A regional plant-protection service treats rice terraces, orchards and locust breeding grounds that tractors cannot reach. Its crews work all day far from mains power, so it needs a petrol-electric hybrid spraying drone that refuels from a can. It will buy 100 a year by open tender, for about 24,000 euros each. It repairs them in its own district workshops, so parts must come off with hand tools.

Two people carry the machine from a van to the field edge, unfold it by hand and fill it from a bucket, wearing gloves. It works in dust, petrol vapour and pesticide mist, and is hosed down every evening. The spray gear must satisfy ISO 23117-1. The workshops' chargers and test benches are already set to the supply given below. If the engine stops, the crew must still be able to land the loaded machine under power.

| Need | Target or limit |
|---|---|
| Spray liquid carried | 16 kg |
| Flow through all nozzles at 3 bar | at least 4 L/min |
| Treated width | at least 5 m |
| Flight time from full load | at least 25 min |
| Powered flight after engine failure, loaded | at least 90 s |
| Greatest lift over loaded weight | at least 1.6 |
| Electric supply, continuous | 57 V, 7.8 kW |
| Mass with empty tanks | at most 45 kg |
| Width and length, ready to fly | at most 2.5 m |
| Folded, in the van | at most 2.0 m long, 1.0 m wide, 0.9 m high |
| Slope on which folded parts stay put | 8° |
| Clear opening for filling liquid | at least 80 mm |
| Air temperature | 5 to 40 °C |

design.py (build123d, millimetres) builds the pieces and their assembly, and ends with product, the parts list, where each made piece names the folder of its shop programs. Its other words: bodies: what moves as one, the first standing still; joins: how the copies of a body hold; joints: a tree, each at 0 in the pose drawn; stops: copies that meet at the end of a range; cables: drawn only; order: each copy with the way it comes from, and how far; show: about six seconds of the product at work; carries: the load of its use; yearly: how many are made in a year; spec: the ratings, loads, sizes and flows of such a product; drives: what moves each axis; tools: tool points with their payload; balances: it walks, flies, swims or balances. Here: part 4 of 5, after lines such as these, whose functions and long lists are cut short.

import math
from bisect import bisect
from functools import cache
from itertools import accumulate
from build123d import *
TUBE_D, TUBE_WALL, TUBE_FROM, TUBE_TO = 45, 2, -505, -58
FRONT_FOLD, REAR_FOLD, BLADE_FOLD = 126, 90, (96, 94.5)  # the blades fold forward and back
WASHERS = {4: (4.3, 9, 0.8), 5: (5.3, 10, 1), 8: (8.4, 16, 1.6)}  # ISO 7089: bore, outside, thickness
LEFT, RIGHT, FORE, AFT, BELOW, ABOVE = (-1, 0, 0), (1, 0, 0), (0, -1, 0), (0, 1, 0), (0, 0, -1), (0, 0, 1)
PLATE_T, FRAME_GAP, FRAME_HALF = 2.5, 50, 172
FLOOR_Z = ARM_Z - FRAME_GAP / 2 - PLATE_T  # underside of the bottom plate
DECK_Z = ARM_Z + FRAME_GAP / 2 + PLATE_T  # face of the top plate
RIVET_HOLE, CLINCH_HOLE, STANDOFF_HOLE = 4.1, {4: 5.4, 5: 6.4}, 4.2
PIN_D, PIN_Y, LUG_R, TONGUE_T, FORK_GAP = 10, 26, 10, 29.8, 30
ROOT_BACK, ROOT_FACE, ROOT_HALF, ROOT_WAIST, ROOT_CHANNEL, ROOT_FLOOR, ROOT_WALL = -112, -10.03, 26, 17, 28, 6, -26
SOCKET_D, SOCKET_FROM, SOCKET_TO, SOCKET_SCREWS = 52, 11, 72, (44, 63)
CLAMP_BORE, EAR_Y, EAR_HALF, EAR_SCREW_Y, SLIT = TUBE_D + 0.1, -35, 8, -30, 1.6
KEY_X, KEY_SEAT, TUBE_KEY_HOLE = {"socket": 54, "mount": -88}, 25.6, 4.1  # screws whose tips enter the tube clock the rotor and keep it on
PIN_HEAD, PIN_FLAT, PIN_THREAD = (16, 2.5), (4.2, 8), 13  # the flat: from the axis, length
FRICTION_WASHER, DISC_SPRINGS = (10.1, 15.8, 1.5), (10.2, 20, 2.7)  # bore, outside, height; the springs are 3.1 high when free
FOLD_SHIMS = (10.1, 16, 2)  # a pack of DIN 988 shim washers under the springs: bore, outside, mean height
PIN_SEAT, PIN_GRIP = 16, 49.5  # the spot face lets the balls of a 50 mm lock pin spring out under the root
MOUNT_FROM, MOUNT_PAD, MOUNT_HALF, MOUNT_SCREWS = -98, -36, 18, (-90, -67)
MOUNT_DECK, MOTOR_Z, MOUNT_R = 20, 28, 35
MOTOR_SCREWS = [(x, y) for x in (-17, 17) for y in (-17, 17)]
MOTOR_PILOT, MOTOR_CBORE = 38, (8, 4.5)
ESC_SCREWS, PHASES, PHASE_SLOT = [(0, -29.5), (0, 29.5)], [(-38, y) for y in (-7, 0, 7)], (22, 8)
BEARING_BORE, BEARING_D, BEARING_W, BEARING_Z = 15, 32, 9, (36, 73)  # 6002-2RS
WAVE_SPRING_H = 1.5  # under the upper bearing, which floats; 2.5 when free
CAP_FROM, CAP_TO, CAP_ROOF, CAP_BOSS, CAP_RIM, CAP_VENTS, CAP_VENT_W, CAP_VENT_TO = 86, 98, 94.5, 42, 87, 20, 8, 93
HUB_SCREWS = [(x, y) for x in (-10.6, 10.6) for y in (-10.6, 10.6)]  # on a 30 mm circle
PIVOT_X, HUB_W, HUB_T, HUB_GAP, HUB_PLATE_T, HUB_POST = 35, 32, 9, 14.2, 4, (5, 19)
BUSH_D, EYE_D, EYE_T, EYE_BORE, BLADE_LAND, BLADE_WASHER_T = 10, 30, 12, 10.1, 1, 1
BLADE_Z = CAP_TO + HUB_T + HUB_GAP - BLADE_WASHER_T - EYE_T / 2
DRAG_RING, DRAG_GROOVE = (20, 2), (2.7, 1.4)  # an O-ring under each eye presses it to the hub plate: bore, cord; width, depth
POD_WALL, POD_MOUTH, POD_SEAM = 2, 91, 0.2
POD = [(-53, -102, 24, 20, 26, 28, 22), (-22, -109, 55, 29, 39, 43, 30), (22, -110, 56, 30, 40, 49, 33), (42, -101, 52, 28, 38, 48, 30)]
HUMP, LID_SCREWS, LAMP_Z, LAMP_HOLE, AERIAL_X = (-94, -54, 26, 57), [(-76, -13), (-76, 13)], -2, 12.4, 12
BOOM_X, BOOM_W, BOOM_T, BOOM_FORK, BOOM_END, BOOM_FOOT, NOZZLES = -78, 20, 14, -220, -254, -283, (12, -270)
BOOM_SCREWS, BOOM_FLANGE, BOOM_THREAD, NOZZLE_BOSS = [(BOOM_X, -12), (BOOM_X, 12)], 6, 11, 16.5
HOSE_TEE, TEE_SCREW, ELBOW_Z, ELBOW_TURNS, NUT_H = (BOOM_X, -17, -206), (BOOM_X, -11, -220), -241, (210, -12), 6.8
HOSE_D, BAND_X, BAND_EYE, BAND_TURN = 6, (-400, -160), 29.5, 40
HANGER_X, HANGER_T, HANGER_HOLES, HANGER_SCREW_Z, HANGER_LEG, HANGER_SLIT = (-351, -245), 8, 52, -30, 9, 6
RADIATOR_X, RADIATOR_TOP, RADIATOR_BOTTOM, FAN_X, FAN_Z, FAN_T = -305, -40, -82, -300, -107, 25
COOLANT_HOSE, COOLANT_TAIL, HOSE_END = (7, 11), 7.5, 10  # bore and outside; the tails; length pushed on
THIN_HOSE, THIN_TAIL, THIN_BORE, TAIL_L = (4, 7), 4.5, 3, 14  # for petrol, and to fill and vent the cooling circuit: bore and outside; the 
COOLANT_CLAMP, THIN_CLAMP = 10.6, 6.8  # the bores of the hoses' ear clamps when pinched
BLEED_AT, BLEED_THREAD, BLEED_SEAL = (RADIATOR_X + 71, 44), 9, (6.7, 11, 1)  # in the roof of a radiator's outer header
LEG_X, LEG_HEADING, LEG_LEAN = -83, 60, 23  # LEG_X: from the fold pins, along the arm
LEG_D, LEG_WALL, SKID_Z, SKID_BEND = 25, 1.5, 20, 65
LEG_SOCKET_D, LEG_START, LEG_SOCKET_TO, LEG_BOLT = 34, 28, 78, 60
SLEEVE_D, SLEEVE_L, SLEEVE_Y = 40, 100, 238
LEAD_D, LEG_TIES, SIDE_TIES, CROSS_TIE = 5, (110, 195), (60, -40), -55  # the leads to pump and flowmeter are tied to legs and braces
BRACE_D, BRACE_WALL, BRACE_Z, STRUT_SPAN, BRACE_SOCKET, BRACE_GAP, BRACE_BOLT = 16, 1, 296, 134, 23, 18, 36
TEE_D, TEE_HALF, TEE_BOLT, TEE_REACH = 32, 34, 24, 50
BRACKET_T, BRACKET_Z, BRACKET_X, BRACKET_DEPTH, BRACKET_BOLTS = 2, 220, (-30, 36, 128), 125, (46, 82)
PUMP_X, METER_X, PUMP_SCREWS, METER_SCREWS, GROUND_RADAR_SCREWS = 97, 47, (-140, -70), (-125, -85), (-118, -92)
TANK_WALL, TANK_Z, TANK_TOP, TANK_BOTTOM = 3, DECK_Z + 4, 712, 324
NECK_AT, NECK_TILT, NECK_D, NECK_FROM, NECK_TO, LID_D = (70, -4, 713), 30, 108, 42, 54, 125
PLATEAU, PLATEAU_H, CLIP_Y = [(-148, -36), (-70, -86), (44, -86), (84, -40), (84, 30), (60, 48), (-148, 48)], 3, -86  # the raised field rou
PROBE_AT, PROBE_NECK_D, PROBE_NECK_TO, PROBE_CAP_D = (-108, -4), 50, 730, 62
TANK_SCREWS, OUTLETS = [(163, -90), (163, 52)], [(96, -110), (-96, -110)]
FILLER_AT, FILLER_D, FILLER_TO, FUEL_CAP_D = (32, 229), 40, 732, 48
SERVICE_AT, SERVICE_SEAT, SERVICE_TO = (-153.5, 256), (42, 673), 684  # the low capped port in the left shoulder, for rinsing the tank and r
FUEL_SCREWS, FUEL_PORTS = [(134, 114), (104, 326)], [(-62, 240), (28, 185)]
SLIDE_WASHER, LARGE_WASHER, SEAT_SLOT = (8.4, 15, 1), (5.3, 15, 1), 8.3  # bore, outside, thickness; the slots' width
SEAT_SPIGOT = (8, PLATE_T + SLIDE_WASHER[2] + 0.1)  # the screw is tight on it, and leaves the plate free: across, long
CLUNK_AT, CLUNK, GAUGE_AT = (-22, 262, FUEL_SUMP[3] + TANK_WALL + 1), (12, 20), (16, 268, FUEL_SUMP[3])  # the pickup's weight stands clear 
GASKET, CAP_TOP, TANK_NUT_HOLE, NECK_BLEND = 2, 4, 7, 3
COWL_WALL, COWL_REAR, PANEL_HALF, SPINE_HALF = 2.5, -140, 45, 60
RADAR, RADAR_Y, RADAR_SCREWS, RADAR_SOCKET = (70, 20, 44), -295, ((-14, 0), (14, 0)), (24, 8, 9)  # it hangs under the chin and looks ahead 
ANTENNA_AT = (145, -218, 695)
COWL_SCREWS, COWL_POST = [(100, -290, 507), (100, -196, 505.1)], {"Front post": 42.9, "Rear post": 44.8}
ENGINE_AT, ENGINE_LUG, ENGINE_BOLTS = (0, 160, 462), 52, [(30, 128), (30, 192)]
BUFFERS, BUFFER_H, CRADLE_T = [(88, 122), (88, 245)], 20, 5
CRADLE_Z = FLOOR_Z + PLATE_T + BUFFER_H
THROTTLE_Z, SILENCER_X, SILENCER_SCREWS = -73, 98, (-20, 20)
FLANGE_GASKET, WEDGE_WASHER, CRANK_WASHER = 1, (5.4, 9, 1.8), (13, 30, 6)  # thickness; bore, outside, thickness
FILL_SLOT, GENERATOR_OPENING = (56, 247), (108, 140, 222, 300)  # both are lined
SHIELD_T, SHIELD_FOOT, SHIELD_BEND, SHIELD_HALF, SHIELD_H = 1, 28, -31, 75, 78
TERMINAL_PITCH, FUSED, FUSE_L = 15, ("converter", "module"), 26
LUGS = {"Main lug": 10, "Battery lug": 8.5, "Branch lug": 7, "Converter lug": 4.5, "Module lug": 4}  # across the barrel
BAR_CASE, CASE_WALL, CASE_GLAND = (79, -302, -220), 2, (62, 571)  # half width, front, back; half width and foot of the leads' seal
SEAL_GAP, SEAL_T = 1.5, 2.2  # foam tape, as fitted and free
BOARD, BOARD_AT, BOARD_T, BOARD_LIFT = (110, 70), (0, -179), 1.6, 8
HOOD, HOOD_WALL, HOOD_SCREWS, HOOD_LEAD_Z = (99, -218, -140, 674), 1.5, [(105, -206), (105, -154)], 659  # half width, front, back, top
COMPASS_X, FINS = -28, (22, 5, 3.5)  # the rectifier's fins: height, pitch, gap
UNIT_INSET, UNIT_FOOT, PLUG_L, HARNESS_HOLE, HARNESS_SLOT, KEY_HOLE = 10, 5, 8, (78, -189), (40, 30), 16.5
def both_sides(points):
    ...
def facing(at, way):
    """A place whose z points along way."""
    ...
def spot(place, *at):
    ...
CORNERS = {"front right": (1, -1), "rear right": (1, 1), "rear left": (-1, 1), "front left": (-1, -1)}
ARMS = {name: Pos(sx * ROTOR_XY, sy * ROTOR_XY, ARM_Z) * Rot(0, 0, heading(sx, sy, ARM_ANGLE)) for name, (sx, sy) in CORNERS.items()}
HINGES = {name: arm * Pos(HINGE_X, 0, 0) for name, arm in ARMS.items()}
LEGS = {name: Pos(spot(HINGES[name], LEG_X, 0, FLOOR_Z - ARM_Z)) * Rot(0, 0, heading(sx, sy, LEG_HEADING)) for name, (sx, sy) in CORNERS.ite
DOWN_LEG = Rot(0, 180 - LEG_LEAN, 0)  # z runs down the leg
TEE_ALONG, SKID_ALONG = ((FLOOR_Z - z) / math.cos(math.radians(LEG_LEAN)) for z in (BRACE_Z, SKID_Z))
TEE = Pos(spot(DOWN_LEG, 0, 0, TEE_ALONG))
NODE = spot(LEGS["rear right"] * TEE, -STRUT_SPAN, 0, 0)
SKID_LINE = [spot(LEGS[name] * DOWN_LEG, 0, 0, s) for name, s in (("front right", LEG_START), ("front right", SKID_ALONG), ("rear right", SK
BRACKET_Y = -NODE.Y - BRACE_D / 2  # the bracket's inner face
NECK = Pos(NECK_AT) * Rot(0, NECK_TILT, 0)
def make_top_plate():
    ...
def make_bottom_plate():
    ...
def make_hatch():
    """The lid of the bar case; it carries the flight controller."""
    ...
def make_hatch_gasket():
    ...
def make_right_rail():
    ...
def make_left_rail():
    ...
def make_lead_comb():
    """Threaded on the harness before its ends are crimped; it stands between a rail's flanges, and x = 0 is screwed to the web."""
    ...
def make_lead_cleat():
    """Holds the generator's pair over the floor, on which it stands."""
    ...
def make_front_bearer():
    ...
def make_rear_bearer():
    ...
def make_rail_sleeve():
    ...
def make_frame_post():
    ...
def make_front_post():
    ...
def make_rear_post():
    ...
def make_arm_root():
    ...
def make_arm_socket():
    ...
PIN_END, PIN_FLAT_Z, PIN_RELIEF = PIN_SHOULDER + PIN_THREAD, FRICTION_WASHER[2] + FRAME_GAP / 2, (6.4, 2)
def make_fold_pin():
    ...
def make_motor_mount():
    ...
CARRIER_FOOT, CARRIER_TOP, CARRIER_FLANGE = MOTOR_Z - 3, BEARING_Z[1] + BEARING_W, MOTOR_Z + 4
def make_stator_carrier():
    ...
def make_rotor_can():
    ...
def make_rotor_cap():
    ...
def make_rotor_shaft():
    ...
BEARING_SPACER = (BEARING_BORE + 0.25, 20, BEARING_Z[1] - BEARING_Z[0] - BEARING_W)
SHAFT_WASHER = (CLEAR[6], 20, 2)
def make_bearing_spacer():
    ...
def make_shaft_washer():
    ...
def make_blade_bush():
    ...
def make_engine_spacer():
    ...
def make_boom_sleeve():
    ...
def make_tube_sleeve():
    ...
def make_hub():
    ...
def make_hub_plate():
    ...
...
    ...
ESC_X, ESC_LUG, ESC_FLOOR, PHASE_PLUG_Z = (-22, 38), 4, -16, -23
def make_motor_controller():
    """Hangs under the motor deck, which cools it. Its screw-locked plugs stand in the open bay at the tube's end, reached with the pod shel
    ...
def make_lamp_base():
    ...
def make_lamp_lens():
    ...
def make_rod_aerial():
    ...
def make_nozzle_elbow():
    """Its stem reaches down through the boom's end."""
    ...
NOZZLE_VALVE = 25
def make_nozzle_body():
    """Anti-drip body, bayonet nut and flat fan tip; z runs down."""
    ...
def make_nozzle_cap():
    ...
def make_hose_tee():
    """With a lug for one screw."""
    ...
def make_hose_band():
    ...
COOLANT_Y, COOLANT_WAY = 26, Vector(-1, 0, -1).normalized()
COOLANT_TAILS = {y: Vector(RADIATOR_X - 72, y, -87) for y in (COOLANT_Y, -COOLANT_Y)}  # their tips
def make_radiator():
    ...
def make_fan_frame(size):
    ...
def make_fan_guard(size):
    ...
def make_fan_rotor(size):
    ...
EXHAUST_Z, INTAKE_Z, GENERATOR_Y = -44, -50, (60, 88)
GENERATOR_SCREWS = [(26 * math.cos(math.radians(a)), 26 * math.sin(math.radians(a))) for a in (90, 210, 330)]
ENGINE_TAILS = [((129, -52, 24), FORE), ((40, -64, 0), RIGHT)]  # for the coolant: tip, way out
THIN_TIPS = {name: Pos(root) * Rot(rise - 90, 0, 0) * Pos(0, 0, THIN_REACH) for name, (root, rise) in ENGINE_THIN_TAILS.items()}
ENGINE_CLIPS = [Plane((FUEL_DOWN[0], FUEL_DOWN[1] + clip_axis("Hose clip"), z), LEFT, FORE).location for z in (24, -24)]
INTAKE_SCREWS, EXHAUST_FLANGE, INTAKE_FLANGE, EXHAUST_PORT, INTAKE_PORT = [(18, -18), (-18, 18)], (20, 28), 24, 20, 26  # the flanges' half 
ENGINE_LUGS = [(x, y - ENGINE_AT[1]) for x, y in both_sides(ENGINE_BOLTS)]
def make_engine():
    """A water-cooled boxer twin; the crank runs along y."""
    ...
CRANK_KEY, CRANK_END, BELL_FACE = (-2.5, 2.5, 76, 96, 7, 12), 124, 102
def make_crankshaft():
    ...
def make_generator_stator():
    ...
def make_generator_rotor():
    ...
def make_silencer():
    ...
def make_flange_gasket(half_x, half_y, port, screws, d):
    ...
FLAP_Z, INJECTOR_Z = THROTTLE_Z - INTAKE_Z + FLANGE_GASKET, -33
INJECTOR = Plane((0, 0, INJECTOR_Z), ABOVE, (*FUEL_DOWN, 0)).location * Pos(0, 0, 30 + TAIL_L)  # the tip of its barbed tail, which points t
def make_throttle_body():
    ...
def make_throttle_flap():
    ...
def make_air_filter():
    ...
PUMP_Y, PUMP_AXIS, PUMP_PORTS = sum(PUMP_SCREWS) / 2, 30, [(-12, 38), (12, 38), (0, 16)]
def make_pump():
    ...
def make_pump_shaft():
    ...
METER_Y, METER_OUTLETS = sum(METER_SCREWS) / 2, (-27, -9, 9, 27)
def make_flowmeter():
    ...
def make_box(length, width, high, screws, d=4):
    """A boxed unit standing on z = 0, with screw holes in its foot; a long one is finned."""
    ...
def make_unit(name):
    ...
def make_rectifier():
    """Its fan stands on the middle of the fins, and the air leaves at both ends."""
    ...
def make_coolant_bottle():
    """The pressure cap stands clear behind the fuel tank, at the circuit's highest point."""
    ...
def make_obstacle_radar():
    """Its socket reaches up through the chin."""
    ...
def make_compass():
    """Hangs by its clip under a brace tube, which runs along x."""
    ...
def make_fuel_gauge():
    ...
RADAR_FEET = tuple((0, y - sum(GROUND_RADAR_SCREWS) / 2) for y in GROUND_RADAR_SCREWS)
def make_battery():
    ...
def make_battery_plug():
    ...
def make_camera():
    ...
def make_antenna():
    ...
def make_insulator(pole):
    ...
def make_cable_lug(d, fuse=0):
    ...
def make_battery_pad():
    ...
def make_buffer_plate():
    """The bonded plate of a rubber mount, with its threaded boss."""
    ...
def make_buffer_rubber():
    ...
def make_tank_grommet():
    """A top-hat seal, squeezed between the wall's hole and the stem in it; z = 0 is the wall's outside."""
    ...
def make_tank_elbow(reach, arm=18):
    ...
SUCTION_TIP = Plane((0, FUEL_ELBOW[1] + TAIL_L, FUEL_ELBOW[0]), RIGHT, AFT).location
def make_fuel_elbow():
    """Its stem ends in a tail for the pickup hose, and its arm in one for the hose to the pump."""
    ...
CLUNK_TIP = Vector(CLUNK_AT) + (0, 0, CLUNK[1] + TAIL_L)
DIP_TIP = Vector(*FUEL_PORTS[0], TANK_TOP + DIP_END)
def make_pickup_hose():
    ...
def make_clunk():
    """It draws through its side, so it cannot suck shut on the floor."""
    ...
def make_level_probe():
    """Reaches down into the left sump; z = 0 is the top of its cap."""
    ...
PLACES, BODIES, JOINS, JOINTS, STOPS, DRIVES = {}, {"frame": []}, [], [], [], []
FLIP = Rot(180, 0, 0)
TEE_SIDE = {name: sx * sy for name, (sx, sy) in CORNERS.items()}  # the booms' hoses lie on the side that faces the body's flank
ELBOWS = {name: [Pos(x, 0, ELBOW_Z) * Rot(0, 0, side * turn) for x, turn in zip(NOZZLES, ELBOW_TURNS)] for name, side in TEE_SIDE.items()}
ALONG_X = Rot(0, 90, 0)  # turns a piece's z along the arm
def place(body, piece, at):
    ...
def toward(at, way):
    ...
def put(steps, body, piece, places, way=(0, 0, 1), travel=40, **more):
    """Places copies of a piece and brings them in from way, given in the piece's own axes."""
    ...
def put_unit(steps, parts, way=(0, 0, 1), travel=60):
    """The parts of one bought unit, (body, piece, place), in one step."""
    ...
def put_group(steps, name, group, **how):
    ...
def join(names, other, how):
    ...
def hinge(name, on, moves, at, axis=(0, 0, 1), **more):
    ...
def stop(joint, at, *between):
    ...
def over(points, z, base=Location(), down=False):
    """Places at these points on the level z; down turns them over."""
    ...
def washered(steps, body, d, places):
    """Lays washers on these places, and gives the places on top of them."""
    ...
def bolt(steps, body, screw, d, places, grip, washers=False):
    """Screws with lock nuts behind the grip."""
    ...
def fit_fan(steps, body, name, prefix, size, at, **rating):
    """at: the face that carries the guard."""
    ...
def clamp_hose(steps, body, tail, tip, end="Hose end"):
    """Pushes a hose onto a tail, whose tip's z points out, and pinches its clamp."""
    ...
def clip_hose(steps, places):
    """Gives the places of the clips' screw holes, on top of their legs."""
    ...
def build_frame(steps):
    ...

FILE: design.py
def build_engine(steps):
    group, at = [], Pos(ENGINE_AT)
    engine, _ = put_unit(group, [("frame", "Engine", at), ("crank", "Crankshaft", at)])
    for tip, way in zip(both_sides([tip for tip, _ in ENGINE_TAILS]), both_sides([way for _, way in ENGINE_TAILS])):
        clamp_hose(group, "frame", engine, at * Plane(tip, BELOW, way).location)
    for tip in THIN_TIPS.values():
        clamp_hose(group, "frame", engine, at * tip, "Thin hose end")
    put(group, "frame", "Clip screw", clip_hose(group, [at * clip for clip in ENGINE_CLIPS]), travel=15)
    put(group, "frame", "Generator stator", at, way=(0, 1, 0), travel=70)
    put(group, "frame", "Generator screw", [at * facing((x, GENERATOR_Y[1], z), (0, 1, 0)) for x, z in GENERATOR_SCREWS], travel=45)
    put(group, "crank", "Generator rotor", at, way=(0, 1, 0), travel=70)
    for piece, y in (("Crank washer", BELL_FACE), ("Crank nut", BELL_FACE + CRANK_WASHER[2])):
        put(group, "crank", piece, at * facing((0, y, 0), AFT), travel=26)
    for x in (SILENCER_X, -SILENCER_X):
        port = at * Pos(x, 0, EXHAUST_Z)
        flange = port * Pos(0, 0, -2 * FLANGE_GASKET - SHIELD_T)
        put(group, "frame", "Exhaust gasket", port, way=BELOW, travel=10)
        put(group, "frame", "Heat shield", port * Pos(0, 0, -FLANGE_GASKET) * Rot(0, 0, math.copysign(90, x)) * FLIP)
        put(group, "frame", "Exhaust gasket", flange * Pos(0, 0, FLANGE_GASKET), way=BELOW, travel=90)
        put(group, "frame", "Silencer", flange, way=BELOW, travel=90)
        seats = over([(0, y) for y in SILENCER_SCREWS], -5, flange, down=True)
        put(group, "frame", "Wedge washer", seats, travel=75)
        put(group, "frame", "Silencer screw", [seat * Pos(0, 0, WEDGE_WASHER[2]) for seat in seats], travel=90)
    put(group, "frame", "Intake gasket", at * Pos(0, 0, INTAKE_Z), way=BELOW, travel=10)
    intake = at * Pos(0, 0, INTAKE_Z - FLANGE_GASKET)
    body, _ = put_unit(group, [("frame", "Throttle body", intake), ("throttle flap", "Throttle flap", intake)], way=(0, 0, -1))
    put(group, "frame", "Intake screw", over(INTAKE_SCREWS, -5, intake, down=True), travel=60)
    clamp_hose(group, "frame", body, intake * INJECTOR, "Fuel hose end")
    join(put(group, "frame", "Air filter", intake, way=(0, 0, -1)), body, "clamp")
    put(group, "frame", "Engine spacer", over(ENGINE_LUGS, ENGINE_LUG, at))
    put_group(steps, "engine", group, **{"from": [0, 0, -1], "travel": 100})
    put(steps, "frame", "Engine bolt", over(both_sides(ENGINE_BOLTS), CRADLE_Z + CRADLE_T), travel=85)
    hinge("crank", "frame", "crank", at, (0, 1, 0))
    hinge("throttle", "frame", "throttle flap", intake * Pos(0, 0, FLAP_Z), (0, 1, 0), range=[0, 80])
    DRIVES.append({"joint": "crank", "by": ["Engine-1", "Crankshaft-1"], "rated": 12, "peak": 12.9, "speed": 51000})
    DRIVES.append({"joint": "throttle", "by": ["Throttle body-1", "Throttle flap-1"], "rated": 0.5, "peak": 1, "speed": 300})


def build_gear(steps):
    across = Rot(-90, 0, 0)  # a bolt's z along the corner's y
    for side, turn, corners in (("right", 0, ("front right", "rear right")), ("left", 180, ("rear left", "front left"))):
        group = []
        skid = put(group, "frame", "Skid", Rot(0, 0, turn))
        sleeves = [Rot(0, 0, turn) * facing((SKID_LINE[1].X, s * (SLEEVE_Y - SLEEVE_L / 2), SKID_Z), (0, s, 0)) for s in (1, -1)]
        join(put(group, "frame", "Skid sleeve", sleeves, along=skid), skid, "press")
        for leg in (LEGS[name] for name in corners):
            put(group, "frame", "Leg tee", leg * TEE, way=spot(DOWN_LEG, 0, 0, -1), travel=TEE_ALONG + 20)
            bolt(group, "frame", "Tee bolt", 4, [leg * DOWN_LEG * Pos(0, TEE_D / 2 + 1, TEE_ALONG - TEE_BOLT) * across], TEE_D + 2)
            put(group, "frame", "Leg socket", leg * DOWN_LEG, way=(0, 0, -1), travel=60)
            bolt(group, "frame", "Leg bolt", 5, [leg * DOWN_LEG * Pos(0, LEG_SOCKET_D / 2, LEG_BOLT) * across], LEG_SOCKET_D, washers=True)
            put(group, "frame", "Strut", leg * TEE * Pos(-STRUT_SPAN / 2, 0, 0), way=(-1, 0, 0))
            bolt(group, "frame", "Brace bolt", 4, [leg * TEE * Pos(-BRACE_BOLT, 0, -BRACE_SOCKET / 2 - 0.5) * FLIP], BRACE_SOCKET + 1)
        put_group(steps, f"{side} skid", group, path=[[0, 0, -8], [120 * CORNERS[corners[0]][0], 0, 0]])
        put(steps, "frame", "Leg screw", [HINGES[name] * Pos(LEG_X, 0, ROOT_FLOOR - FRAME_GAP / 2) for name in corners], travel=80)
    nodes = [(Pos(sx * NODE.X, sy * NODE.Y, BRACE_Z) * Rot(0, 0, 90 - 90 * sy), sx * sy) for sx, sy in CORNERS.values()]
    halves = {1: "Right node", -1: "Left node"}
    for at, hand in nodes:
        put(steps, "frame", halves[-hand], at * Rot(0, 180, 0), travel=20)
    put(steps, "frame", "Side tube", [Pos(s * NODE.X, 0, BRACE_Z) * Rot(0, 0, 90) for s in (1, -1)], travel=20)
    put(steps, "frame", "Cross tube", Pos(0, NODE.Y, BRACE_Z), travel=20)
    group = []
    tube = put(group, "frame", "Cross tube", Pos(0, -NODE.Y, BRACE_Z))
    join(put(group, "frame", "Compass", Pos(COMPASS_X, -NODE.Y, BRACE_Z), way=LEFT, travel=130), tube, "clamp")  # 290 mm from the bus bars, whose field is 3 uT there
    put_group(steps, "front brace", group, **{"from": [0, 0, 1], "travel": 35})
    for at, hand in nodes:
        put(steps, "frame", halves[hand], at, travel=20)
        bolt(steps, "frame", "Brace bolt", 4, [at * Pos(way * BRACE_BOLT - (0, 0, BRACE_SOCKET / 2 + 0.5)) * FLIP for way in node_ways(hand)], BRACE_SOCKET + 1)
    group, floor = [], BRACKET_Z + BRACKET_T
    put(group, "frame", "Pump bracket", Pos(0, 0, BRACKET_Z))
    put(group, "frame", "Height radar", Pos(BRACKET_HOLES[-1][0], sum(GROUND_RADAR_SCREWS) / 2, BRACKET_Z) * FLIP)
    put(group, "frame", "Unit screw", over(BRACKET_HOLES[4:], floor), travel=12)
    pump = Pos(PUMP_X, PUMP_Y, floor)
    put_unit(group, [("frame", "Pump", pump), ("pump shaft", "Pump shaft", pump)], travel=90)
    put(group, "frame", "Flowmeter", Pos(METER_X, METER_Y, floor), travel=90)
    put(group, "frame", "Unit screw", over(BRACKET_HOLES[:4], BRACKET_Z, down=True), travel=12)
    put(steps, "frame", "Tube sleeve", [facing((x, BRACKET_Y + BRACE_D, BRACE_Z), FORE) for x in BRACKET_BOLTS], travel=25)
    put_group(steps, "pump", group, **{"from": [0, 0, -1], "travel": 60})
    put(steps, "frame", "Bracket bolt", [facing((x, BRACKET_Y - BRACKET_T, BRACE_Z), FORE) for x in BRACKET_BOLTS], travel=30)
    for piece, grip in (("Washer M4", BRACE_D), ("Lock nut M4", BRACE_D + WASHERS[4][2])):
        steps.append({"put": [place("frame", piece, facing((x, BRACKET_Y + grip, BRACE_Z), AFT)) for x in BRACKET_BOLTS], "path": [[0, 40, 0], [0, 0, 60]]})
    ties = [("Leg tie", LEGS[name] * DOWN_LEG * Pos(0, 0, s), skid) for name, skid in (("rear right", "Skid-1"), ("front left", "Skid-2")) for s in LEG_TIES]
    ties += [("Brace tie", Plane((NODE.X, y, BRACE_Z), (0, 0, 1), AFT).location, "Side tube-1") for y in SIDE_TIES] + [("Brace tie", Plane((CROSS_TIE, -NODE.Y, BRACE_Z), (0, 0, 1), RIGHT).location, "Cross tube-2")]
    for piece, at, tube in ties:
        steps.append({"put": [place("frame", piece, at)], "in_place": "tied"})
        join(steps[-1]["put"], tube, "tie")
    hinge("pump", "frame", "pump shaft", pump * Pos(0, 0, PUMP_AXIS), (0, 1, 0))
    DRIVES.append({"joint": "pump", "by": ["Pump-1", "Pump shaft-1"], "rated": 0.17, "peak": 0.2, "speed": 18000})


def close_neck(steps, cap, gasket, rim):
    put(steps, "frame", gasket, rim, travel=10)
    return put(steps, "frame", cap, rim, travel=30)


def seal_in(steps, fitting, at, wall, travel=15):
    grommet = put(steps, "frame", "Tank grommet", at, travel=12)
    JOINS.extend([[grommet, wall, "press"], [put(steps, "frame", fitting, at, travel=travel), grommet, "press"]])


def fit_pickup(steps):
    """The hose hangs from the elbow's tail; its free end is fished out through the filler to take the clunk."""
    steps.append({"put": [place("frame", "Clunk", Pos(CLUNK_AT))], "path": [[0, 0, 70], [FILLER_AT[0] - CLUNK_AT[0], FILLER_AT[1] - CLUNK_AT[1], 0], [0, 0, 100]]})
    hose = put(steps, "frame", "Pickup hose", Location(), in_place="threaded")
    join(["Fuel elbow-1", "Clunk-1"], hose, "press")
    for at in (DIP_TIP + (0, 0, HOSE_END / 2), CLUNK_TIP - (0, 0, HOSE_END / 2)):
        steps.append({"put": [place("frame", "Binding wire", Pos(at))], "in_place": "wound"})
        join(steps[-1]["put"], hose, "tie")


def build_tanks(steps):
    for name, screws, path, necks in (("Spray tank", TANK_SCREWS, [[0, 0, 28], [0, 65, 0], [0, 0, 300]], {"Tank neck": NECK * Pos(0, 0, NECK_FROM), "Probe neck": Pos(*PROBE_AT, TANK_TOP)}),
                                      ("Fuel tank", FUEL_SCREWS, [[0, 0, 80]], {"Fuel neck": Pos(*FILLER_AT, TANK_TOP), "Service neck": Pos(*SERVICE_AT, SERVICE_SEAT[1])})):
        group = []
        tank = put(group, "frame", name, Location())
        for piece, at in necks.items():
            join(put(group, "frame", piece, at, travel=10), tank, "weld")
        if name == "Spray tank":
            join(put(group, "frame", "Tank nut", over(both_sides(screws), TANK_Z), way=BELOW, travel=20), tank, "crimp")
            for x, y in OUTLETS:
                seal_in(group, "Sump elbow", Pos(x, y, TANK_BOTTOM) * Rot(0, 180, 0), tank)
            close_neck(group, "Tank lid", "Lid gasket", NECK * Pos(0, 0, NECK_TO))
            cap = close_neck(group, "Probe cap", "Probe gasket", Pos(*PROBE_AT, PROBE_NECK_TO))
            join(put(group, "frame", "Lead clip", Pos(PROBE_AT[0], CLIP_Y, TANK_TOP - PLATEAU_H), travel=10), tank, "weld")
            seal_in(group, "Level probe", Pos(*PROBE_AT, PROBE_NECK_TO + GASKET + CAP_TOP), cap, 390)
        else:
            join(put(group, "frame", "Fuel insert", over(both_sides(screws), TANK_Z), way=BELOW, travel=20), tank, "press")  # melted into its blind pocket with a hot tool
            join(put(group, "frame", "Fuel gauge", Pos(GAUGE_AT), way=BELOW, travel=10), tank, "weld")
            for fitting, at in zip(("Fuel elbow", "Breather"), over(FUEL_PORTS, TANK_TOP)):
                seal_in(group, fitting, at, tank, 30)
            fit_pickup(group)
            clamp_hose(group, "frame", "Fuel elbow-1", Pos(*FUEL_PORTS[0], TANK_TOP) * SUCTION_TIP, "Fuel hose end")
            close_neck(group, "Fuel cap", "Fuel gasket", Pos(*FILLER_AT, FILLER_TO))
            close_neck(group, "Service cap", "Fuel gasket", Pos(*SERVICE_AT, SERVICE_TO))
        put(steps, "frame", "Tank seat" if name == "Spray tank" else "Fuel seat", over(both_sides(screws), DECK_Z), travel=10)
        put_group(steps, name.lower(), group, path=path)
    put(steps, "frame", "Rail bolt", over(both_sides(TANK_SCREWS), FLOOR_Z, down=True), travel=75)
    foot = DECK_Z - SEAT_SPIGOT[1]
    for x, y in both_sides(FUEL_SCREWS):  # through the key holes of the bottom plate
        for piece, z in (("Slide washer", foot + SLIDE_WASHER[2]), ("Large washer", foot), ("Tank screw", foot - LARGE_WASHER[2])):
            steps.append({"put": [place("frame", piece, Pos(x, y, z) * FLIP)], "path": [[0, 0, -72], [math.copysign(140, x), 0, 0]]})


def build_cowl(steps):
    group = []
    cowl = put(group, "frame", "Cowl", Location())
    put(group, "frame", "Centre panel", Location(), way=(0, -0.7, 0.7))
    put(group, "frame", "Panel screw", [seat * Pos(0, 0, -COWL_WALL - 0.03) * FLIP for seat in PANEL_SEATS], travel=25)
    join(put(group, "frame", "Antenna insert", [Pos(p) for p in both_sides([ANTENNA_AT])], travel=12), cowl, "press")  # melted in with a hot tool
    put(group, "frame", "RTK antenna", [Pos(p) for p in both_sides([ANTENNA_AT])], travel=15)
    put(group, "frame", "Obstacle radar", RADAR_SEAT, travel=20)
    put(group, "frame", "Unit screw", washered(group, "frame", 4, over(RADAR_SCREWS, -COWL_WALL - 0.05, RADAR_SEAT, down=True)), travel=15)
    put_group(steps, "cowl", group, **{"from": [0, -1, 0], "travel": 260})
    put(steps, "frame", "Cowl screw", washered(steps, "frame", 5, [Pos(x, y, z - 0.07) * FLIP for x, y, z in both_sides(COWL_SCREWS)]), travel=25)


def build_motor(steps, name):
    arm, fixed, turning, group = ARMS[name], f"{name} arm", f"{name} rotor", []
    carrier = put(group, fixed, "Stator carrier", arm)
    join(put(group, fixed, "Lead grommet", over(PHASES, CARRIER_FLANGE, arm), travel=10), carrier, "press")
    for z, way in zip(BEARING_Z, (-1, 1)):
        if way > 0:
            put(group, turning, "Bearing spacer", arm * Pos(0, 0, z - BEARING_SPACER[2]), travel=50)
            put(group, fixed, "Wave spring", arm * Pos(0, 0, z - WAVE_SPRING_H), travel=20)
        outer, _ = put_unit(group, [(fixed, "Bearing outer ring", arm * Pos(0, 0, z)), (turning, "Bearing inner ring", arm * Pos(0, 0, z))], (0, 0, way), 25)
        if way < 0:
            join(outer, carrier, "press")
    core, _ = put_unit(group, [(fixed, "Stator core", arm), (fixed, "Stator winding", arm)])
    join(core, carrier, "glue")
    bell = []
    can = put(bell, turning, "Rotor can", arm)
    magnets = put(bell, turning, "Magnet ring", arm, travel=50)
    cap = put(bell, turning, "Rotor cap", arm, travel=20)
    shaft = put(bell, turning, "Rotor shaft", arm, travel=80)
    JOINS.extend([[magnets, can, "glue"], [cap, can, "press"], [shaft, cap, "press"]])
    put_group(group, f"{name} bell", bell, **{"from": [0, 0, 1], "travel": 70})
    put(group, turning, "Shaft washer", arm * Pos(0, 0, BEARING_Z[0]) * FLIP, travel=20)
    put(group, turning, "Shaft screw", arm * Pos(0, 0, BEARING_Z[0] - SHAFT_WASHER[2]) * FLIP, travel=25)
    put_group(steps, f"{name} motor", group, **{"from": [0, 0, 1], "travel": 30})
    hinge(f"{name} rotor", fixed, turning, arm * Pos(0, 0, CAP_TO))
    DRIVES.append({"joint": f"{name} rotor", "by": [core, magnets], "rated": 7.5, "peak": 14, "speed": 19200})


def band_turn(name):
    return BAND_TURN * -CORNERS[name][0]  # the hose runs on the side away from the fold

def build_arm(steps, name):
    (sx, sy), arm, fold, body, group = CORNERS[name], ARMS[name], HINGES[name], f"{name} arm", []
    front = sy < 0
    socket_at = fold * Rot(90 - 90 * sx, 0, 0)
    socket = put(group, body, "Arm socket", socket_at)
    tube = put(group, body, "Arm tube", arm * Pos(TUBE_FROM, 0, 0) * ALONG_X, travel=60)
    put(group, body, "Socket key", [socket_at * turn * Pos(KEY_X["socket"], 0, KEY_SEAT) for turn in (Location(), FLIP)], travel=15)
    put(group, body, "Clamp screw", over([(x, EAR_SCREW_Y) for x in SOCKET_SCREWS], EAR_HALF, socket_at), travel=25)
    join(socket, tube, "clamp")
    for x in sorted(BAND_X + HANGER_X * front):
        if x in BAND_X:
            join(put(group, body, "Hose band", arm * Pos(x, 0, 0) * Rot(band_turn(name), 0, 0) * ALONG_X, travel=TUBE_TO - x + 15), tube, "clamp")
        else:
            at = arm * Plane.YZ.offset(x - HANGER_T / 2).location
            join(put(group, body, "Radiator hanger", at, travel=TUBE_TO - x + 15), tube, "clamp")
            put(group, body, "Hanger screw", at * facing((HANGER_LEG, HANGER_SCREW_Z, HANGER_T / 2), (1, 0, 0)), travel=25)
    join(put(group, body, "Motor mount", arm, way=(1, 0, 0), travel=60), tube, "clamp")
    put(group, body, "Mount key", arm * Pos(KEY_X["mount"], 0, MOTOR_Z), travel=15)
    put(group, body, "Clamp screw", over([(x, EAR_SCREW_Y) for x in MOUNT_SCREWS], EAR_HALF, arm), travel=25)
    put(group, body, "Pod lid", arm, travel=60)
    put(group, body, "Lid screw", over(LID_SCREWS, MOTOR_Z + POD_WALL, arm), travel=45)
    build_motor(group, name)
    put(group, body, "Motor screw", over(MOTOR_SCREWS, MOUNT_DECK + MOTOR_CBORE[1], arm, down=True), travel=25)
    put(group, body, "Motor controller", arm, way=(0, 0, -1))
    put(group, body, "Controller screw", over(ESC_SCREWS, MOUNT_DECK - ESC_LUG, arm, down=True), travel=20)
    if front:
        radiator = put(group, body, "Radiator", arm, way=(0, 0, -1))
        for y, tip in COOLANT_TAILS.items():
            clamp_hose(group, body, radiator, arm * Plane(tip, (0, y, 0), COOLANT_WAY).location)
        bleed = arm * Pos(*BLEED_AT, RADIATOR_TOP)
        for piece, z in (("Bleed seal", 0), ("Bleed screw", BLEED_SEAL[2])):
            put(group, body, piece, bleed * Pos(0, 0, z), travel=12)
        put(group, body, "Radiator screw", over([(x, y) for x in HANGER_X for y in (HANGER_HOLES, -HANGER_HOLES)], RADIATOR_TOP + 5, arm), travel=20)
        fit_fan(group, body, f"{name} fan", "Fan", 120, arm * Pos(FAN_X, 0, FAN_Z), rated=0.025, peak=0.03, speed=24000)
    root = f"Arm root-{list(CORNERS).index(name) + 1}"
    put_group(steps, body, group, **{"from": toward(arm, (1, 0, 0)), "travel": 60})  # over the leads, which hang out of the root
    pivot, lock = (fold * Pos(0, s * sx * PIN_Y, PIN_GRIP - FRAME_GAP / 2) for s in (1, -1))
    head, pin = pivot * Pos(0, 0, -PIN_GRIP - FRICTION_WASHER[2]) * Rot(0, 0, 90 - 90 * sx), []
    put(pin, body, "Fold pin", head)
    put(pin, body, "Friction washer", head, travel=80)
    put_group(steps, f"{name} pin", pin, **{"from": [0, 0, -1], "travel": 80})
    put(steps, body, "Set screw", head * facing((0, PIN_FLAT[0] + 5, PIN_FLAT_Z), AFT), travel=15)
    lining, z = put(steps, body, "Friction washer", pivot, travel=25), FRICTION_WASHER[2]
    for piece, high in (("Washer M10", FOLD_SHIMS[2]), ("Disc springs", DISC_SPRINGS[2]), ("Washer M8", WASHERS[8][2]), ("Lock nut M8", 0)):
        put(steps, body, piece, pivot * Pos(0, 0, z), travel=25)
        z += high
    join(*put_unit(steps, [(f"{name} lock", "Lock pin", lock), (f"{name} lock", "Lock handle", lock * Rot(0, 0, -90 * sx))], travel=70), "press")  # as sold
    JOINTS.append({"name": f"{name} lock", "type": "slide", "on": "frame", "moves": f"{name} lock", "at": list(lock.position), "axis": [0, 0, 1], "range": [0, 65], "loose": True})
    first = {f"{name} lock": 65, f"{name} rotor": 90}
    if front:
        rear = name.replace("front", "rear")
        first |= {f"{rear} lock": 65, f"{rear} rotor": 90, f"{rear} fold": 55}
    else:
        first |= {f"{other} rotor": 90 for other in CORNERS if "rear" in other}
    # For transport the rear arms lie at 55 degrees and the front ones on their stops; the friction holds them there to 10 degrees of tilt
    hinge(f"{name} fold", "frame", body, pivot, (0, 0, sx), range=[0, FRONT_FOLD if front else REAR_FOLD], after=first, holds_by=[lining, root])
    stop(f"{name} fold", 0, socket, root)
    stop(f"{name} fold", *((FRONT_FOLD, socket, root) if front else (REAR_FOLD, tube, f"Frame post-{2 - sx}")))


def close_pod(steps, name):
    """Once the arm is pinned and its leads are locked to the controller."""
    arm, body = ARMS[name], f"{name} arm"
    pod, lamp, floor = [], arm * LAMP, POD[0][0]
    put(pod, body, "Pod shell", arm)
    join(*put_unit(pod, [(body, "Lamp base", lamp), (body, "Lamp lens", lamp)], travel=20), "glue")  # as sold
    put(pod, body, "Lamp nut", lamp * Pos(0, 0, -POD_WALL) * FLIP, travel=12)
    if CORNERS[name][1] < 0:
        put(pod, body, "Rod aerial", arm * Pos(AERIAL_X, 0, floor) * FLIP, travel=20)
        put(pod, body, "Aerial nut", arm * Pos(AERIAL_X, 0, floor + POD_WALL), travel=12)
    put_group(steps, f"{name} pod", pod, **{"from": [0, 0, -1], "travel": 100})
    spray, flank = [], arm * Pos(BOOM_X, 0, 0) * Rot(0, 0, 90 - 90 * TEE_SIDE[name]) * Pos(-BOOM_X, 0, 0)
    put(spray, body, "Boom", arm)
    put(spray, body, "Hose tee", flank * Pos(HOSE_TEE), way=FORE, travel=20)
    put(spray, body, "Tee screw", flank * facing(Vector(TEE_SCREW) - (0, 2, 0), FORE), travel=20)
    for elbow, turn in zip(ELBOWS[name], (0, 180)):
        at = arm * Pos(elbow.position.X, 0, BOOM_FOOT) * Rot(0, 0, turn) * FLIP
        put(spray, body, "Nozzle elbow", arm * elbow, travel=65)
        put(spray, body, "Nozzle nut", at, travel=20)
        put_unit(spray, [(body, "Nozzle body", at), (body, "Nozzle cap", at * Pos(9, 0, NOZZLE_VALVE) * ALONG_X)], travel=20)
    put_group(steps, f"{name} boom", spray, **{"from": [0, 0, -1], "travel": 30})
    for x, y in BOOM_SCREWS:
        seat = arm * Pos(x, y, floor - BOOM_FLANGE)
        for piece, at in (("Boom sleeve", seat), ("Washer M4", seat * FLIP), ("Boom screw", seat * FLIP * Pos(0, 0, WASHERS[4][2]))):
            steps.append({"put": [place(body, piece, at)], "path": [[0, 0, -40], toward(arm, (0, 8 * y, 0))]})


def build_propeller(steps, name):
    """Each blade is weighed on a moment scale; two within 50 g mm make a pair, and the pair is balanced on its hub."""
    (sx, sy), body = CORNERS[name], f"{name} rotor"
    hub = ARMS[name] * Rot(0, 0, 90)
    boss, (ahead, back) = put(steps, body, "Hub", hub * Pos(0, 0, CAP_TO), travel=20), BLADE_FOLD
    ends = [-back, ahead] if sx * sy > 0 else [-ahead, back]
    pivots = [hub * Rot(0, 0, turn) * Pos(PIVOT_X, 0, BLADE_Z) for turn in (0, 180)]
    for k, at in enumerate(pivots, 1):
        put(steps, body, "Blade bush", at * Pos(0, 0, CAP_TO + HUB_T - BLADE_Z), travel=20)
        put(steps, body, "Drag ring", at * Pos(0, 0, CAP_TO + HUB_T - BLADE_Z - DRAG_GROOVE[1] + 0.8), travel=20)  # squeezed to 1.6: 170 N, 0.3 N m
        washer = put(steps, body, "Blade washer", at * Pos(0, 0, -EYE_T / 2 - BLADE_WASHER_T), travel=20)
        shots = []
        core, wing = (put(shots, f"{name} blade {k}", f"{piece} {'ccw' if sx * sy > 0 else 'cw'}", at) for piece in ("Spar", "Blade"))
        join(wing, core, "overmould")
        put_group(steps, f"{name} blade {k}", shots, **{"from": [0, 0, 1], "travel": 25})
        put(steps, body, "Blade washer", at * Pos(0, 0, EYE_T / 2), travel=10)
        hinge(f"{name} blade {k}", body, f"{name} blade {k}", at, range=ends, holds_by=[washer, wing])
        for end in ends:
            stop(f"{name} blade {k}", end, wing, boss)
    top = CAP_TO + HUB_T + HUB_GAP
    put(steps, body, "Hub plate", hub * Pos(0, 0, top), travel=20)
    put(steps, body, "Hub screw", over(HUB_SCREWS, top + HUB_PLATE_T, hub))
    put(steps, body, "Pivot bolt", [at * Pos(0, 0, top - BLADE_Z + HUB_PLATE_T) for at in pivots])


ORDER = []
build_frame(ORDER)
build_gear(ORDER)
build_tanks(ORDER)
build_cowl(ORDER)
for corner in CORNERS:
    build_arm(ORDER, corner)
    close_pod(ORDER, corner)
for corner in CORNERS:
    build_propeller(ORDER, corner)

# Screws that have no lock nut carry a nylon locking patch, and thin nuts a drop of threadlocker; neither is drawn
# The silencers' screws run too hot for that and stand on wedge washers. The keys that enter the carbon tubes are stainless, and go in wet with sealant.
STAINLESS_SCREWS = ("Silencer screw", "Socket key", "Mount key", "Bleed screw")
SCREWS = {
    "Post screw": ("ISO7380", 5, 12), "Unit screw": ("ISO7380", 4, 10), "Insulator screw": ("ISO7380", 5, 8), "Bar screw": ("ISO7380", 5, 10),
    "Terminal screw": ("ISO4762", 5, 8), "Mount screw": ("ISO7380", 6, 8), "Cradle screw": ("ISO7380", 6, 10), "Generator screw": ("ISO4762", 5, 40),
    "Silencer screw": ("ISO4762", 5, 20), "Intake screw": ("ISO4762", 4, 14), "Engine bolt": ("ISO4762", 6, 75), "Board screw": ("ISO7380", 3, 6),
    "Root screw": ("ISO7380", 5, 16), "Camera screw": ("ISO7380", 3, 8), "Tray screw": ("ISO7380", 4, 8), "Tee bolt": ("ISO7380", 4, 40),
    "Leg bolt": ("ISO7380", 5, 45), "Brace bolt": ("ISO7380", 4, 30), "Leg screw": ("ISO4762", 8, 20), "Bracket bolt": ("ISO7380", 4, 25),
    "Tank screw": ("ISO7380", 5, 16), "Cowl screw": ("ISO7380", 5, 12), "Lid screw": ("ISO4762", 4, 8), "Shaft screw": ("ISO4762", 6, 14),
    "Clamp screw": ("ISO4762", 4, 16), "Hanger screw": ("ISO4762", 3, 18), "Motor screw": ("ISO4762", 4, 12), "Controller screw": ("ISO4762", 4, 10),
    "Boom screw": ("ISO4762", 4, 30), "Radiator screw": ("ISO7380", 4, 12), "Fan screw": ("ISO7380", 4, 35), "Hub screw": ("ISO7380", 4, 35),
    "Pivot bolt": ("ISO4762", 6, 25), "Rail bolt": ("ISO4762", 5, 70), "Socket key": ("ISO7380", 4, 6), "Mount key": ("ISO7380", 4, 8),
    "Hatch screw": ("ISO7380", 4, 10), "Root clip screw": ("ISO7380", 4, 14), "Clip screw": ("ISO7380", 5, 12), "Bleed screw": ("ISO7380", 6, 8),
}

if __name__ == "__main__":
    assembly = Compound(children=[
        *[at * make_bottom_plate() for at in PLACES["Bottom plate"]],  # Bottom plate
        *[at * make_top_plate() for at in PLACES["Top plate"]],  # Top plate
        *[at * make_hatch() for at in PLACES["Hatch"]],  # Hatch
        *[at * make_hatch_gasket() for at in PLACES["Hatch gasket"]],  # Hatch gasket
        *[at * make_right_rail() for at in PLACES["Right rail"]],  # Right rail
        *[at * make_left_rail() for at in PLACES["Left rail"]],  # Left rail
        *[at * make_front_bearer() for at in PLACES["Front bearer"]],  # Front bearer
        *[at * make_rear_bearer() for at in PLACES["Rear bearer"]],  # Rear bearer
        *[at * make_rail_sleeve() for at in PLACES["Rail sleeve"]],  # Rail sleeve
        *[at * make_lead_comb() for at in PLACES["Lead comb"]],  # Lead comb
        *[at * make_lead_cleat() for at in PLACES["Lead cleat"]],  # Lead cleat
        *[at * make_frame_post() for at in PLACES["Frame post"]],  # Frame post
        *[at * make_front_post() for at in PLACES["Front post"]],  # Front post
        *[at * make_rear_post() for at in PLACES["Rear post"]],  # Rear post
        *[at * make_arm_root() for at in PLACES["Arm root"]],  # Arm root
        *[at * make_arm_socket() for at in PLACES["Arm socket"]],  # Arm socket
        *[at * make_fold_pin() for at in PLACES["Fold pin"]],  # Fold pin
        *[at * make_motor_mount() for at in PLACES["Motor mount"]],  # Motor mount
        *[at * make_stator_carrier() for at in PLACES["Stator carrier"]],  # Stator carrier
        *[at * make_rotor_can() for at in PLACES["Rotor can"]],  # Rotor can
        *[at * make_rotor_cap() for at in PLACES["Rotor cap"]],  # Rotor cap
        *[at * make_rotor_shaft() for at in PLACES["Rotor shaft"]],  # Rotor shaft
        *[at * make_bearing_spacer() for at in PLACES["Bearing spacer"]],  # Bearing spacer
        *[at * make_shaft_washer() for at in PLACES["Shaft washer"]],  # Shaft washer
        *[at * make_blade_bush() for at in PLACES["Blade bush"]],  # Blade bush
        *[at * make_engine_spacer() for at in PLACES["Engine spacer"]],  # Engine spacer
        *[at * make_boom_sleeve() for at in PLACES["Boom sleeve"]],  # Boom sleeve
        *[at * make_tube_sleeve() for at in PLACES["Tube sleeve"]],  # Tube sleeve
        *[at * make_tank_seat() for at in PLACES["Tank seat"]],  # Tank seat
        *[at * make_fuel_seat() for at in PLACES["Fuel seat"]],  # Fuel seat
        *[at * make_hub() for at in PLACES["Hub"]],  # Hub
        *[at * make_hub_plate() for at in PLACES["Hub plate"]],  # Hub plate
        *[at * make_spar_ccw() for at in PLACES["Spar ccw"]],  # Spar ccw
        *[at * make_spar_cw() for at in PLACES["Spar cw"]],  # Spar cw
        *[at * make_blade_ccw() for at in PLACES["Blade ccw"]],  # Blade ccw
        *[at * make_blade_cw() for at in PLACES["Blade cw"]],  # Blade cw
        *[at * make_pod_shell() for at in PLACES["Pod shell"]],  # Pod shell
        *[at * make_pod_lid() for at in PLACES["Pod lid"]],  # Pod lid
        *[at * make_boom() for at in PLACES["Boom"]],  # Boom
        *[at * make_radiator_hanger() for at in PLACES["Radiator hanger"]],  # Radiator hanger
        *[at * make_leg_socket() for at in PLACES["Leg socket"]],  # Leg socket
        *[at * make_skid() for at in PLACES["Skid"]],  # Skid
        *[at * make_skid_sleeve() for at in PLACES["Skid sleeve"]],  # Skid sleeve
        *[at * make_leg_tee() for at in PLACES["Leg tee"]],  # Leg tee
        *[at * make_right_node() for at in PLACES["Right node"]],  # Right node
        *[at * make_left_node() for at in PLACES["Left node"]],  # Left node
        *[at * make_strut() for at in PLACES["Strut"]],  # Strut
        *[at * make_side_tube() for at in PLACES["Side tube"]],  # Side tube
        *[at * make_cross_tube() for at in PLACES["Cross tube"]],  # Cross tube
        *[at * make_pump_bracket() for at in PLACES["Pump bracket"]],  # Pump bracket
        *[at * make_spray_tank() for at in PLACES["Spray tank"]],  # Spray tank
        *[at * make_fuel_tank() for at in PLACES["Fuel tank"]],  # Fuel tank
        *[at * make_tank_neck() for at in PLACES["Tank neck"]],  # Tank neck
        *[at * make_probe_neck() for at in PLACES["Probe neck"]],  # Probe neck
        *[at * make_fuel_neck() for at in PLACES["Fuel neck"]],  # Fuel neck
        *[at * make_service_neck() for at in PLACES["Service neck"]],  # Service neck
        *[at * make_tank_lid() for at in PLACES["Tank lid"]],  # Tank lid
        *[at * make_probe_cap() for at in PLACES["Probe cap"]],  # Probe cap
        *[at * make_fuel_cap() for at in PLACES["Fuel cap"]],  # Fuel cap
        *[at * make_service_cap() for at in PLACES["Service cap"]],  # Service cap
        *[at * make_cowl() for at in PLACES["Cowl"]],  # Cowl
        *[at * make_centre_panel() for at in PLACES["Centre panel"]],  # Centre panel
        *[at * make_engine_cradle() for at in PLACES["Engine cradle"]],  # Engine cradle
        *[at * make_heat_shield() for at in PLACES["Heat shield"]],  # Heat shield
        *[at * make_battery_tray() for at in PLACES["Battery tray"]],  # Battery tray
        *[at * make_bus_bar() for at in PLACES["Bus bar"]],  # Bus bar
        *[at * make_bar_case() for at in PLACES["Bar case"]],  # Bar case
        *[at * make_board_hood() for at in PLACES["Board hood"]],  # Board hood
        *[at * make_main_board() for at in PLACES["Main board"]],  # Main board
        *[at * make_case_gland() for at in PLACES["Case gland"]],  # Case gland
        *[at * fence(*BAR_CASE, CASE_WALL, CASE_TOP, CASE_TOP + SEAL_T) for at in PLACES["Case seal"]],  # Case seal
        *[at * fence(*HOOD[:3], CASE_WALL, DECK_Z + SEAL_GAP - SEAL_T, DECK_Z + SEAL_GAP) for at in PLACES["Hood seal"]],  # Hood seal
        *[at * make_cable_lug(9, FUSE_L) for at in PLACES["Fused lug"]],  # Fused lug
        *[at * make_p_clip("Root clip") for at in PLACES["Root clip"]],  # Root clip
        *[at * make_p_clip("Hose clip") for at in PLACES["Hose clip"]],  # Hose clip
        *[at * make_compass() for at in PLACES["Compass"]],  # Compass
        *[at * make_fuel_gauge() for at in PLACES["Fuel gauge"]],  # Fuel gauge
        *[at * make_fuel_insert() for at in PLACES["Fuel insert"]],  # Fuel insert
        *[at * make_ring(*COOLANT_HOSE, -HOSE_END, 0) for at in PLACES["Hose end"]],  # Hose end
        *[at * make_ring(*THIN_HOSE, -HOSE_END, 0) for at in PLACES["Thin hose end"]],  # Thin hose end
        *[at * make_ring(*THIN_HOSE, -HOSE_END, 0) for at in PLACES["Fuel hose end"]],  # Fuel hose end
        *[at * make_hose_grommet() for at in PLACES["Hose grommet"]],  # Hose grommet
        *[at * make_ring(28, BEARING_D - 0.3, 0, WAVE_SPRING_H) for at in PLACES["Wave spring"]],  # Wave spring
        *[at * make_drag_ring() for at in PLACES["Drag ring"]],  # Drag ring
        *[at * make_fan_frame(80) for at in PLACES["Small fan frame"]],  # Small fan frame
        *[at * make_fan_rotor(80) for at in PLACES["Small fan rotor"]],  # Small fan rotor
        *[at * make_fan_guard(80) for at in PLACES["Small fan guard"]],  # Small fan guard
        *[at * make_unit("Power module") for at in PLACES["Power module"]],  # Power module
        *[at * make_rivet() for at in PLACES["Rivet"]],  # Rivet
        *[at * make_stop_switch() for at in PLACES["Stop switch"]],  # Stop switch
        *[at * make_insulator("minus") for at in PLACES["Minus insulator"]],  # Minus insulator
        *[at * make_insulator("plus") for at in PLACES["Plus insulator"]],  # Plus insulator
        *[at * make_cable_lug(LUGS["Main lug"]) for at in PLACES["Main lug"]],  # Main lug
        *[at * make_cable_lug(LUGS["Battery lug"]) for at in PLACES["Battery lug"]],  # Battery lug
        *[at * make_cable_lug(LUGS["Branch lug"]) for at in PLACES["Branch lug"]],  # Branch lug
        *[at * make_cable_lug(LUGS["Converter lug"]) for at in PLACES["Converter lug"]],  # Converter lug
        *[at * make_cable_lug(LUGS["Module lug"]) for at in PLACES["Module lug"]],  # Module lug
        *[at * make_battery_pad() for at in PLACES["Battery pad"]],  # Battery pad
        *[at * make_buffer_plate() for at in PLACES["Mount plate"]],  # Mount plate
        *[at * make_buffer_rubber() for at in PLACES["Mount rubber"]],  # Mount rubber
        *[at * make_engine() for at in PLACES["Engine"]],  # Engine
        *[at * make_crankshaft() for at in PLACES["Crankshaft"]],  # Crankshaft
        *[at * make_generator_stator() for at in PLACES["Generator stator"]],  # Generator stator
        *[at * make_generator_rotor() for at in PLACES["Generator rotor"]],  # Generator rotor
        *[at * make_ring(*CRANK_WASHER[:2], 0, CRANK_WASHER[2]) for at in PLACES["Crank washer"]],  # Crank washer
        *[at * make_plain_nut(12, 18, 10.8, 13.3) for at in PLACES["Crank nut"]],  # Crank nut
        *[at * make_silencer() for at in PLACES["Silencer"]],  # Silencer
        *[at * make_flange_gasket(*EXHAUST_FLANGE, EXHAUST_PORT, tuple((0, y) for y in SILENCER_SCREWS), 5) for at in PLACES["Exhaust gasket"]],  # Exhaust gasket
        *[at * make_ring(*WEDGE_WASHER[:2], 0, WEDGE_WASHER[2]) for at in PLACES["Wedge washer"]],  # Wedge washer
        *[at * make_flange_gasket(INTAKE_FLANGE, INTAKE_FLANGE, INTAKE_PORT, tuple(INTAKE_SCREWS), 4) for at in PLACES["Intake gasket"]],  # Intake gasket
        *[at * make_throttle_body() for at in PLACES["Throttle body"]],  # Throttle body
        *[at * make_throttle_flap() for at in PLACES["Throttle flap"]],  # Throttle flap
        *[at * make_air_filter() for at in PLACES["Air filter"]],  # Air filter
        *[at * make_camera() for at in PLACES["Camera"]],  # Camera
        *[at * make_battery() for at in PLACES["Battery"]],  # Battery
        *[at * make_battery_plug() for at in PLACES["Battery plug"]],  # Battery plug
        *[at * make_edge_grommet(*HARNESS_SLOT) for at in PLACES["Edge grommet"]],  # Edge grommet
        *[at * make_edge_grommet(GENERATOR_OPENING[3] - GENERATOR_OPENING[2], GENERATOR_OPENING[1] - GENERATOR_OPENING[0], 10) for at in PLACES["Edge strip"]],  # Edge strip
        *[at * make_cable_tie(LEG_D) for at in PLACES["Leg tie"]],  # Leg tie
        *[at * make_cable_tie(BRACE_D) for at in PLACES["Brace tie"]],  # Brace tie
        *[at * make_lead_clip() for at in PLACES["Lead clip"]],  # Lead clip
        *[at * make_hose_clamp(COOLANT_CLAMP) for at in PLACES["Hose clamp"]],  # Hose clamp
        *[at * make_hose_clamp(THIN_CLAMP) for at in PLACES["Thin hose clamp"]],  # Thin hose clamp
        *[at * make_box(28, 60, 26, RADAR_FEET) for at in PLACES["Height radar"]],  # Height radar
        *[at * make_pump() for at in PLACES["Pump"]],  # Pump
        *[at * make_pump_shaft() for at in PLACES["Pump shaft"]],  # Pump shaft
        *[at * make_flowmeter() for at in PLACES["Flowmeter"]],  # Flowmeter
        *[at * make_tank_nut() for at in PLACES["Tank nut"]],  # Tank nut
        *[at * make_tank_grommet() for at in PLACES["Tank grommet"]],  # Tank grommet
        *[at * make_lead_grommet() for at in PLACES["Lead grommet"]],  # Lead grommet
        *[at * make_fan_guard(120) for at in PLACES["Fan guard"]],  # Fan guard
        *[at * make_tank_elbow(14) for at in PLACES["Sump elbow"]],  # Sump elbow
        *[at * make_fuel_elbow() for at in PLACES["Fuel elbow"]],  # Fuel elbow
        *[at * make_pickup_hose() for at in PLACES["Pickup hose"]],  # Pickup hose
        *[at * make_clunk() for at in PLACES["Clunk"]],  # Clunk
        *[at * make_ring(THIN_HOSE[1] - 0.4, THIN_HOSE[1] + 1.2, -0.8, 0.8) for at in PLACES["Binding wire"]],  # Binding wire
        *[at * make_tank_elbow(9) for at in PLACES["Breather"]],  # Breather
        *[at * make_ring(NECK_BORE, NECK_D - 1, 0, GASKET + 1) for at in PLACES["Lid gasket"]],  # Lid gasket
        *[at * make_ring(PROBE_BORE, PROBE_NECK_D - 1, 0, GASKET + 0.4) for at in PLACES["Probe gasket"]],  # Probe gasket
        *[at * make_ring(FILLER_BORE - 2, FILLER_D - 1, 0, GASKET + 0.4) for at in PLACES["Fuel gasket"]],  # Fuel gasket
        *[at * make_level_probe() for at in PLACES["Level probe"]],  # Level probe
        *[at * make_antenna() for at in PLACES["RTK antenna"]],  # RTK antenna
        *[at * make_arm_tube() for at in PLACES["Arm tube"]],  # Arm tube
        *[at * make_hose_band() for at in PLACES["Hose band"]],  # Hose band
        *[at * make_stator_core() for at in PLACES["Stator core"]],  # Stator core
        *[at * make_stator_winding() for at in PLACES["Stator winding"]],  # Stator winding
        *[at * make_magnet_ring() for at in PLACES["Magnet ring"]],  # Magnet ring
        *[at * make_motor_controller() for at in PLACES["Motor controller"]],  # Motor controller
        *[at * make_lamp_base() for at in PLACES["Lamp base"]],  # Lamp base
        *[at * make_lamp_lens() for at in PLACES["Lamp lens"]],  # Lamp lens
        *[at * make_rod_aerial() for at in PLACES["Rod aerial"]],  # Rod aerial
        *[at * make_hose_tee() for at in PLACES["Hose tee"]],  # Hose tee
        *[at * make_nozzle_elbow() for at in PLACES["Nozzle elbow"]],  # Nozzle elbow
        *[at * make_plain_nut(8, 13, NUT_H) for at in PLACES["Nozzle nut"]],  # Nozzle nut
        *[at * make_nozzle_body() for at in PLACES["Nozzle body"]],  # Nozzle body
        *[at * make_nozzle_cap() for at in PLACES["Nozzle cap"]],  # Nozzle cap
        *[at * make_radiator() for at in PLACES["Radiator"]],  # Radiator
        *[at * make_ring(*BLEED_SEAL[:2], 0, BLEED_SEAL[2]) for at in PLACES["Bleed seal"]],  # Bleed seal
        *[at * make_fan_frame(120) for at in PLACES["Fan frame"]],  # Fan frame
        *[at * make_fan_rotor(120) for at in PLACES["Fan rotor"]],  # Fan rotor
        *[at * make_lock_pin() for at in PLACES["Lock pin"]],  # Lock pin
        *[at * make_lock_handle() for at in PLACES["Lock handle"]],  # Lock handle
        *[at * make_ring(BUSH_D + 0.2, 28, 0, BLADE_WASHER_T) for at in PLACES["Blade washer"]],  # Blade washer
        *[at * make_unit("Flight controller") for at in PLACES["Flight controller"]],  # Flight controller
        *[at * make_unit("RTK receiver") for at in PLACES["RTK receiver"]],  # RTK receiver
        *[at * make_unit("Radio link") for at in PLACES["Radio link"]],  # Radio link
        *[at * make_unit("Converter") for at in PLACES["Converter"]],  # Converter
        *[at * make_obstacle_radar() for at in PLACES["Obstacle radar"]],  # Obstacle radar
        *[at * make_rectifier() for at in PLACES["Generator controller"]],  # Generator controller
        *[at * make_unit("Engine unit") for at in PLACES["Engine unit"]],  # Engine unit
        *[at * make_unit("Fuel pump") for at in PLACES["Fuel pump"]],  # Fuel pump
        *[at * make_coolant_bottle() for at in PLACES["Coolant bottle"]],  # Coolant bottle
        *[at * make_lock_nut(4) for at in PLACES["Lock nut M4"]],  # Lock nut M4
        *[at * make_lock_nut(5) for at in PLACES["Lock nut M5"]],  # Lock nut M5
        *[at * make_ring(*WASHERS[4][:2], 0, WASHERS[4][2]) for at in PLACES["Washer M4"]],  # Washer M4
        *[at * make_ring(*WASHERS[5][:2], 0, WASHERS[5][2]) for at in PLACES["Washer M5"]],  # Washer M5
        *[at * make_ring(*LARGE_WASHER[:2], 0, LARGE_WASHER[2]) for at in PLACES["Large washer"]],  # Large washer
        *[at * make_ring(*SLIDE_WASHER[:2], 0, SLIDE_WASHER[2]) for at in PLACES["Slide washer"]],  # Slide washer
        *[at * make_clinch_nut(4, 7.9) for at in PLACES["Clinch nut M4"]],  # Clinch nut M4

        *[at * make_clinch_nut(5, 8.7) for at in PLACES["Clinch nut M5"]],  # Clinch nut M5
        *[at * make_ring(3, STANDOFF_HOLE, 0, BOARD_LIFT) for at in PLACES["Standoff"]],  # Standoff
        *[at * make_tapping_screw(13) for at in PLACES["Panel screw"]],  # Panel screw
        *[at * make_tapping_screw(9.5) for at in PLACES["Tee screw"]],  # Tee screw
        *[at * make_tapping_screw(9.5) for at in PLACES["Comb screw"]],  # Comb screw
        *[at * make_ring(6, 7, -8, 0) for at in PLACES["Antenna insert"]],  # Antenna insert
        *[at * make_ring(*FRICTION_WASHER[:2], 0, FRICTION_WASHER[2]) for at in PLACES["Friction washer"]],  # Friction washer
        *[at * make_disc_springs() for at in PLACES["Disc springs"]],  # Disc springs
        *[at * make_set_screw() for at in PLACES["Set screw"]],  # Set screw
        *[at * make_lock_nut(8) for at in PLACES["Lock nut M8"]],  # Lock nut M8
        *[at * make_ring(*WASHERS[8][:2], 0, WASHERS[8][2]) for at in PLACES["Washer M8"]],  # Washer M8
        *[at * make_ring(*FOLD_SHIMS[:2], 0, FOLD_SHIMS[2]) for at in PLACES["Washer M10"]],  # Washer M10
        *[at * make_plain_nut(12, 18, 6) for at in PLACES["Lamp nut"]],  # Lamp nut
        *[at * make_plain_nut(6, 10, 3) for at in PLACES["Aerial nut"]],  # Aerial nut
        *[at * make_plain_nut(6, 10, 3) for at in PLACES["Switch nut"]],  # Switch nut
        *[at * make_ring(21, BEARING_D, 0, BEARING_W) for at in PLACES["Bearing outer ring"]],  # Bearing outer ring
        *[at * make_ring(BEARING_BORE, 20.4, 0, BEARING_W) for at in PLACES["Bearing inner ring"]],  # Bearing inner ring
        *[at * make_screw(*SCREWS["Post screw"]) for at in PLACES["Post screw"]],  # Post screw
        *[at * make_screw(*SCREWS["Unit screw"]) for at in PLACES["Unit screw"]],  # Unit screw
        *[at * make_screw(*SCREWS["Insulator screw"]) for at in PLACES["Insulator screw"]],  # Insulator screw
        *[at * make_screw(*SCREWS["Bar screw"]) for at in PLACES["Bar screw"]],  # Bar screw
        *[at * make_screw(*SCREWS["Terminal screw"]) for at in PLACES["Terminal screw"]],  # Terminal screw
        *[at * make_screw(*SCREWS["Mount screw"]) for at in PLACES["Mount screw"]],  # Mount screw
        *[at * make_screw(*SCREWS["Cradle screw"]) for at in PLACES["Cradle screw"]],  # Cradle screw
        *[at * make_screw(*SCREWS["Generator screw"]) for at in PLACES["Generator screw"]],  # Generator screw
        *[at * make_screw(*SCREWS["Silencer screw"]) for at in PLACES["Silencer screw"]],  # Silencer screw
